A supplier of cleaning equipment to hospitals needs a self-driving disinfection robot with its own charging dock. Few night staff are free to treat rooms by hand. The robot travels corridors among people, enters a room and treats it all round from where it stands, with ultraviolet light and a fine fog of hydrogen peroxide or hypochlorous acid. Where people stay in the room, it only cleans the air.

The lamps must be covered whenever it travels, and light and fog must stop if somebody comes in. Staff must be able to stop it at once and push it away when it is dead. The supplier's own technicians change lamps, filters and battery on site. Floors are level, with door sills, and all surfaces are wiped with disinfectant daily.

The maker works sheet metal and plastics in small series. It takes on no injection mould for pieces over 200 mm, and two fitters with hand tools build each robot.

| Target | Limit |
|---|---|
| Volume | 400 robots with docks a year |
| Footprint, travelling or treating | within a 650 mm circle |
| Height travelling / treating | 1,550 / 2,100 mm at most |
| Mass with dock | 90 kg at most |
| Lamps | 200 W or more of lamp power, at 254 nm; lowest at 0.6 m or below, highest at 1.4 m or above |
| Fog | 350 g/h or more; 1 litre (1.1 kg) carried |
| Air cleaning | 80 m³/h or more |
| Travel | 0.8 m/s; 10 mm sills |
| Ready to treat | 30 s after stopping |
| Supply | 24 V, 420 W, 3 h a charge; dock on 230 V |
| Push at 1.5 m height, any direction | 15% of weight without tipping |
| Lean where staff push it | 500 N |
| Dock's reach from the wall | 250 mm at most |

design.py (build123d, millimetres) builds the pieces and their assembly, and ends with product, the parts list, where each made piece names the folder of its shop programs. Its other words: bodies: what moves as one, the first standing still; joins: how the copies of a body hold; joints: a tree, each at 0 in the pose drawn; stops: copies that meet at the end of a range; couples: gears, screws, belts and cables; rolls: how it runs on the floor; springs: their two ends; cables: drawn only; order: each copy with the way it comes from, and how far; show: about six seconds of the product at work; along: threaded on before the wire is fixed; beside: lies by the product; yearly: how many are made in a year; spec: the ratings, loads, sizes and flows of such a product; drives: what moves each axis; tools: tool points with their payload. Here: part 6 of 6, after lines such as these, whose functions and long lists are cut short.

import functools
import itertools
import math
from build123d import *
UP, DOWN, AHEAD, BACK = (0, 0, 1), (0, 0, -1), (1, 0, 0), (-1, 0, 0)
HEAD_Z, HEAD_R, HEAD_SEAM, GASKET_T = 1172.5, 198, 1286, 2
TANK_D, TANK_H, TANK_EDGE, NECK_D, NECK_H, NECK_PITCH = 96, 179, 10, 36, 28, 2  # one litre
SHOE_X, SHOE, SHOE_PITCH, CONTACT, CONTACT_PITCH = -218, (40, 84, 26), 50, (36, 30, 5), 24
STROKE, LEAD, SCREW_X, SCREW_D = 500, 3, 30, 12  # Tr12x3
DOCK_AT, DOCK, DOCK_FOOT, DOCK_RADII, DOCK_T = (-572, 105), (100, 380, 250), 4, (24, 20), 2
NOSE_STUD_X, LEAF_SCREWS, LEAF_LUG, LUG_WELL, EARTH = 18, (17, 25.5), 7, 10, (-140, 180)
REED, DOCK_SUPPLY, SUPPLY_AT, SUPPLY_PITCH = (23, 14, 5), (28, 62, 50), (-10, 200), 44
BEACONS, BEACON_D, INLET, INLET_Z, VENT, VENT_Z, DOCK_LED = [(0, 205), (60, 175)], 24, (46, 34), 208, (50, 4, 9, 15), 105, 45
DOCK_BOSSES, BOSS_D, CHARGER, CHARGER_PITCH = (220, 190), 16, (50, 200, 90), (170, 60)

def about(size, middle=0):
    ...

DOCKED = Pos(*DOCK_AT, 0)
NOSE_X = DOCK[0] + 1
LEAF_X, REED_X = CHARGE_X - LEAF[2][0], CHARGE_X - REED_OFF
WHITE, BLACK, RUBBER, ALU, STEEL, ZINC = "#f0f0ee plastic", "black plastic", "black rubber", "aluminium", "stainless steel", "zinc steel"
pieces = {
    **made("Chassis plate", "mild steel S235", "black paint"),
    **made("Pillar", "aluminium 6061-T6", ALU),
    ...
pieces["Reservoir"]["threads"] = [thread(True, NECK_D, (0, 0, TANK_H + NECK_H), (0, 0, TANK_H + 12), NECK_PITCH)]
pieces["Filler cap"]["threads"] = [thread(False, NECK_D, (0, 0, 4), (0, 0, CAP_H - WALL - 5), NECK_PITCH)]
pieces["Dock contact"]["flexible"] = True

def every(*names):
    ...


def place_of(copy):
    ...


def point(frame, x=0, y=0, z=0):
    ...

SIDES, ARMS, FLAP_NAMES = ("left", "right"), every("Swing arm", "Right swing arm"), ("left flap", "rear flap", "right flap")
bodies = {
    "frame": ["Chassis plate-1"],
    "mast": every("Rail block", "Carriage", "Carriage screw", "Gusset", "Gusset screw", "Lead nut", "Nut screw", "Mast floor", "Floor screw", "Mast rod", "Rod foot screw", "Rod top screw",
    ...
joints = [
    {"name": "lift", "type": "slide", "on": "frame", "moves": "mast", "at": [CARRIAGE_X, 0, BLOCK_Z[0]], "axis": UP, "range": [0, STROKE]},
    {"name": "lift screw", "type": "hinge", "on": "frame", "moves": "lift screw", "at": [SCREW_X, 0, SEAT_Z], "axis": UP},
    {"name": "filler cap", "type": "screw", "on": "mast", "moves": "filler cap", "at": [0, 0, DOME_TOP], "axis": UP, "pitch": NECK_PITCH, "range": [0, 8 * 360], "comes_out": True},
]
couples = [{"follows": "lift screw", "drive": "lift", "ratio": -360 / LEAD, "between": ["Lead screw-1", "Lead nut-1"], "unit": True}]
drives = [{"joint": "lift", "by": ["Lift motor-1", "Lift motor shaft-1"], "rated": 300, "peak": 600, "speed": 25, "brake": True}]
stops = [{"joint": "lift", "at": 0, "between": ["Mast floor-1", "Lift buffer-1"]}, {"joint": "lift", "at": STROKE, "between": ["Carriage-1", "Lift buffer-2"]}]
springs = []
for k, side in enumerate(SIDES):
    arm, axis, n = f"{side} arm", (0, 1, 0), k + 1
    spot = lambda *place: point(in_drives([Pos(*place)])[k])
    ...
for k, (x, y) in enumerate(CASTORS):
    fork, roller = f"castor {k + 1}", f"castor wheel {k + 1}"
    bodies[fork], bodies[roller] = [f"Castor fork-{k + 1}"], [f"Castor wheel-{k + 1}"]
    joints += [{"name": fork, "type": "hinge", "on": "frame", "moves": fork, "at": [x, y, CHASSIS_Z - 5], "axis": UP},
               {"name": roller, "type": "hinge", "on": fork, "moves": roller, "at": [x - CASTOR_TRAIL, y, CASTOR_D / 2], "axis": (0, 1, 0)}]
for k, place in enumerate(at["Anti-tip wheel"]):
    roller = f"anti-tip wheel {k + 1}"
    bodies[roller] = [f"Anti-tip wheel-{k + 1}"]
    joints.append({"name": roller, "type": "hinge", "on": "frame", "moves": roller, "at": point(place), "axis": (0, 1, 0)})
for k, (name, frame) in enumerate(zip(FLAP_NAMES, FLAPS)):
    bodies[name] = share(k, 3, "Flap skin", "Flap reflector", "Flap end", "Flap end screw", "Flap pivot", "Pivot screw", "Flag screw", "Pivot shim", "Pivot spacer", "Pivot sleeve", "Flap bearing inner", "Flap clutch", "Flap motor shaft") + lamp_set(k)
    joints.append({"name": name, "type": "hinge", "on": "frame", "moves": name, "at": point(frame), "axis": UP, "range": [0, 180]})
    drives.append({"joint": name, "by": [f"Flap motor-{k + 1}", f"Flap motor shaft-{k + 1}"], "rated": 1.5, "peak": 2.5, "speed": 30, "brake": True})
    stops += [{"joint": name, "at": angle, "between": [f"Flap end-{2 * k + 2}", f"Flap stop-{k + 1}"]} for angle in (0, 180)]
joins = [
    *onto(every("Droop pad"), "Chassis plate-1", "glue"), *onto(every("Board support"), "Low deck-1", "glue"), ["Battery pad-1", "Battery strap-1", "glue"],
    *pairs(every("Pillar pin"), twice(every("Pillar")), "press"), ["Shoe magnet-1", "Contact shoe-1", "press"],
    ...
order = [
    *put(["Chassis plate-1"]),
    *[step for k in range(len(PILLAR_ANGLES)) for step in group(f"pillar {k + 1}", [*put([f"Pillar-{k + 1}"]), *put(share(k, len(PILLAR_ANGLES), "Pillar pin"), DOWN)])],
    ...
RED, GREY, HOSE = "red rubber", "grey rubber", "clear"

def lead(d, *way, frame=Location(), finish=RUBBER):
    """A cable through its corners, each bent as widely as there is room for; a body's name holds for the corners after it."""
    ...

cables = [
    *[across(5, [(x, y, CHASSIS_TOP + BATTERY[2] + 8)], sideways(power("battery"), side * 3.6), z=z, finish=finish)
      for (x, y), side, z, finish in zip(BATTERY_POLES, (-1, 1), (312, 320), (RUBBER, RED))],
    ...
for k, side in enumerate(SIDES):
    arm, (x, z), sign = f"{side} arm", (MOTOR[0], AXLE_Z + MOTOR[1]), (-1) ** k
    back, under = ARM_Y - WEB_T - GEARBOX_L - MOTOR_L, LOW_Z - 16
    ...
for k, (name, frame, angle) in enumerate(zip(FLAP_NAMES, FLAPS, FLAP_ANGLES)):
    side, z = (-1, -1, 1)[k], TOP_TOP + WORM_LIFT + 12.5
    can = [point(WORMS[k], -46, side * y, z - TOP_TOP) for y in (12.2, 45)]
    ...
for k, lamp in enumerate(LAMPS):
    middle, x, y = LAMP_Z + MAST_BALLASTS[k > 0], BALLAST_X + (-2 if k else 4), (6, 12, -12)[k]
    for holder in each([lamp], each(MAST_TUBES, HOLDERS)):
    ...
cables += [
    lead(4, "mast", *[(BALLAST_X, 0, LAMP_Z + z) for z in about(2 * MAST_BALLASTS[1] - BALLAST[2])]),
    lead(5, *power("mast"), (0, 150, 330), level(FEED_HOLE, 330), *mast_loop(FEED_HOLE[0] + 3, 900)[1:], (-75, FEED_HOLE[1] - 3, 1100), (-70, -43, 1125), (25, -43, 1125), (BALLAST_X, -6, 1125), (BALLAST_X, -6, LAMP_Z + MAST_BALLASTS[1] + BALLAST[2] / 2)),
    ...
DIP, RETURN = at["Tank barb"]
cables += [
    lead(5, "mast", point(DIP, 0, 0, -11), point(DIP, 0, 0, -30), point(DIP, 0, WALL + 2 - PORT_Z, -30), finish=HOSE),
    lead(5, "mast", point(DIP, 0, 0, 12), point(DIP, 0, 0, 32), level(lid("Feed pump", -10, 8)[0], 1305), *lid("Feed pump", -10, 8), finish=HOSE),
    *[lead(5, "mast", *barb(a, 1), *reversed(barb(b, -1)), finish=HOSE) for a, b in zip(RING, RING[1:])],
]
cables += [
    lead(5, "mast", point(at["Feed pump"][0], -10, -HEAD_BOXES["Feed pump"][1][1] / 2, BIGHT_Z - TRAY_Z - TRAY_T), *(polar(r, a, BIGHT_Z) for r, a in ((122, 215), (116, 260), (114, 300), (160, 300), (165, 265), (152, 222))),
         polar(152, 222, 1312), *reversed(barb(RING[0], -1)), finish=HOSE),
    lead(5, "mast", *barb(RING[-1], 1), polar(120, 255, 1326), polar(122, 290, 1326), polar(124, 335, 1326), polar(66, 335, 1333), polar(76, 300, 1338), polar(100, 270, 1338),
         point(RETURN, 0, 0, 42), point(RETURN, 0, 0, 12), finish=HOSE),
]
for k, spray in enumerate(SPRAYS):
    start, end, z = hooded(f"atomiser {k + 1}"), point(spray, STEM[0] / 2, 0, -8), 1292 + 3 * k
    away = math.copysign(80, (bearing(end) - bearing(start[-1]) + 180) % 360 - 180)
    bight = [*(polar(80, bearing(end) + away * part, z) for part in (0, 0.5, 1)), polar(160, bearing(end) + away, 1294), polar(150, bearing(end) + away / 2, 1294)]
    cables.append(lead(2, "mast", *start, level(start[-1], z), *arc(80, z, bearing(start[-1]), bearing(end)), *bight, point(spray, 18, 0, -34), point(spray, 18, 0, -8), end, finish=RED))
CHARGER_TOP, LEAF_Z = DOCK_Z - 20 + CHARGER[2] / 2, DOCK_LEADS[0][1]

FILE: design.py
dock = lambda copy, z: point(DOCKED.inverse() * place_of(copy), 0, 0, z)
cables += [
    lead(6, dock("Mains inlet-1", -25), (dock("Mains inlet-1", -25)[0], -130, INLET_Z), (25, -80, INLET_Z), (25, -80, CHARGER_TOP), frame=DOCKED),  # live, neutral and earth
    lead(3, dock("Mains inlet-1", -25), (dock("Mains inlet-1", -25)[0], EARTH[0], INLET_Z - 6), (14, EARTH[0], INLET_Z - 6), (2, EARTH[0], EARTH[1] + 4.5), frame=DOCKED, finish="green rubber"),  # earth of the back plate
    *[lead(4, (CHARGER[0], y, 90), (72, y, 90), (72, y, LEAF_Z), (NOSE_X + LEAF_X - 10, y, LEAF_Z), (NOSE_X + LEAF_X + LEAF_LUG - 3.5, y, LEAF_Z - 5.5), frame=DOCKED, finish=finish) for y, finish in zip(about(SHOE_PITCH), (RUBBER, RED))],
    lead(5, dock("Mains inlet-1", -25), (dock("Mains inlet-1", -25)[0], -135, INLET_Z - 8), (14, -70, SUPPLY_AT[1]), (14, SUPPLY_AT[0] - DOCK_SUPPLY[1] / 2, SUPPLY_AT[1]), frame=DOCKED),  # live and neutral
    lead(2.5, (CHARGER[0], 0, 90), (72, 0, 90), (72, 0, LEAF_Z), (NOSE_X + 10, 0, LEAF_Z), (NOSE_X + REED_X - REED[0] / 2, 0, LEAF_Z - 6), frame=DOCKED, finish=GREY),
    *[lead(2.5, (DOCK[0] - 12, y, z), (70, y, z), (45, y / 6, 190), (DOCK_SUPPLY[0], y / 6, 190), frame=DOCKED, finish=GREY) for y, z in BEACONS],
    lead(2.5, dock("Dock lamp-1", -4), dock("Dock lamp-1", -32), (DOCK_SUPPLY[0], 0, 215), frame=DOCKED, finish=GREY),
]

# Service: tubes come out of the opened flaps and the raised mast, filters with their drawers; the fuses and the battery's plug lie behind the service cover.
# A dead robot is pushed with its release knob pulled, and its head is wound up by the hand wheel, behind a flap turned by hand. With the half shells and the base shell off,
# wheels and belts are reached from the side. The battery is changed with the shells on: its cover, the rear band and the computer's shelf come off, four screws each, and the pack
# is drawn from under its strap and over the base's rim. The motion board is reached through the empty bay.
product = {
    "name": "Hospital disinfection robot",
    "yearly": 400,
    "pieces": pieces,
    "bodies": bodies,
    "joins": joins,
    "joints": joints,
    "stops": stops,
    "couples": couples,
    "springs": springs,
    "drives": drives,
    "cables": cables,
    "order": order,
    "rolls": {"along": AHEAD, "wheels": [[f"{side} wheel", f"Wheel-{k + 1}"] for k, side in enumerate(SIDES)] + [[f"castor wheel {k + 1}", copy] for k, copy in enumerate(every("Castor wheel"))]},
    "tools": [{"on": "Reservoir-1", "at": [0, 0, HEAD_Z + TANK_H / 2], "payload_kg": 1.1}],
    "beside": every("Dock back"),
    "show": [{"move": {"roll": 400}, "seconds": 1.5}, {"move": {"lift": STROKE, **{name: 180 for name in FLAP_NAMES}}, "seconds": 2}, {"light": True, "seconds": 0.5},
             {"move": {"roll": 800}, "seconds": 1.5}, {"light": False, "move": {"lift": 0, **{name: 0 for name in FLAP_NAMES}}, "seconds": 1.5}],
    "spec": {"grams": 80000, "volts": 24, "watts": 420, "run_hours": 3,
             "flows": [{"of": "water", "bar": 0, "in": [0, 0, HEAD_Z + TANK_H], "out": point(DIP, 0, 0, 11), "bore": 2},  # the liquid is hydrogen peroxide or hypochlorous acid in water
                       {"of": "water", "bar": 0, "in": point(RETURN, 0, 0, 11), "out": [0, 0, HEAD_Z + TANK_H], "bore": 2}]},
}
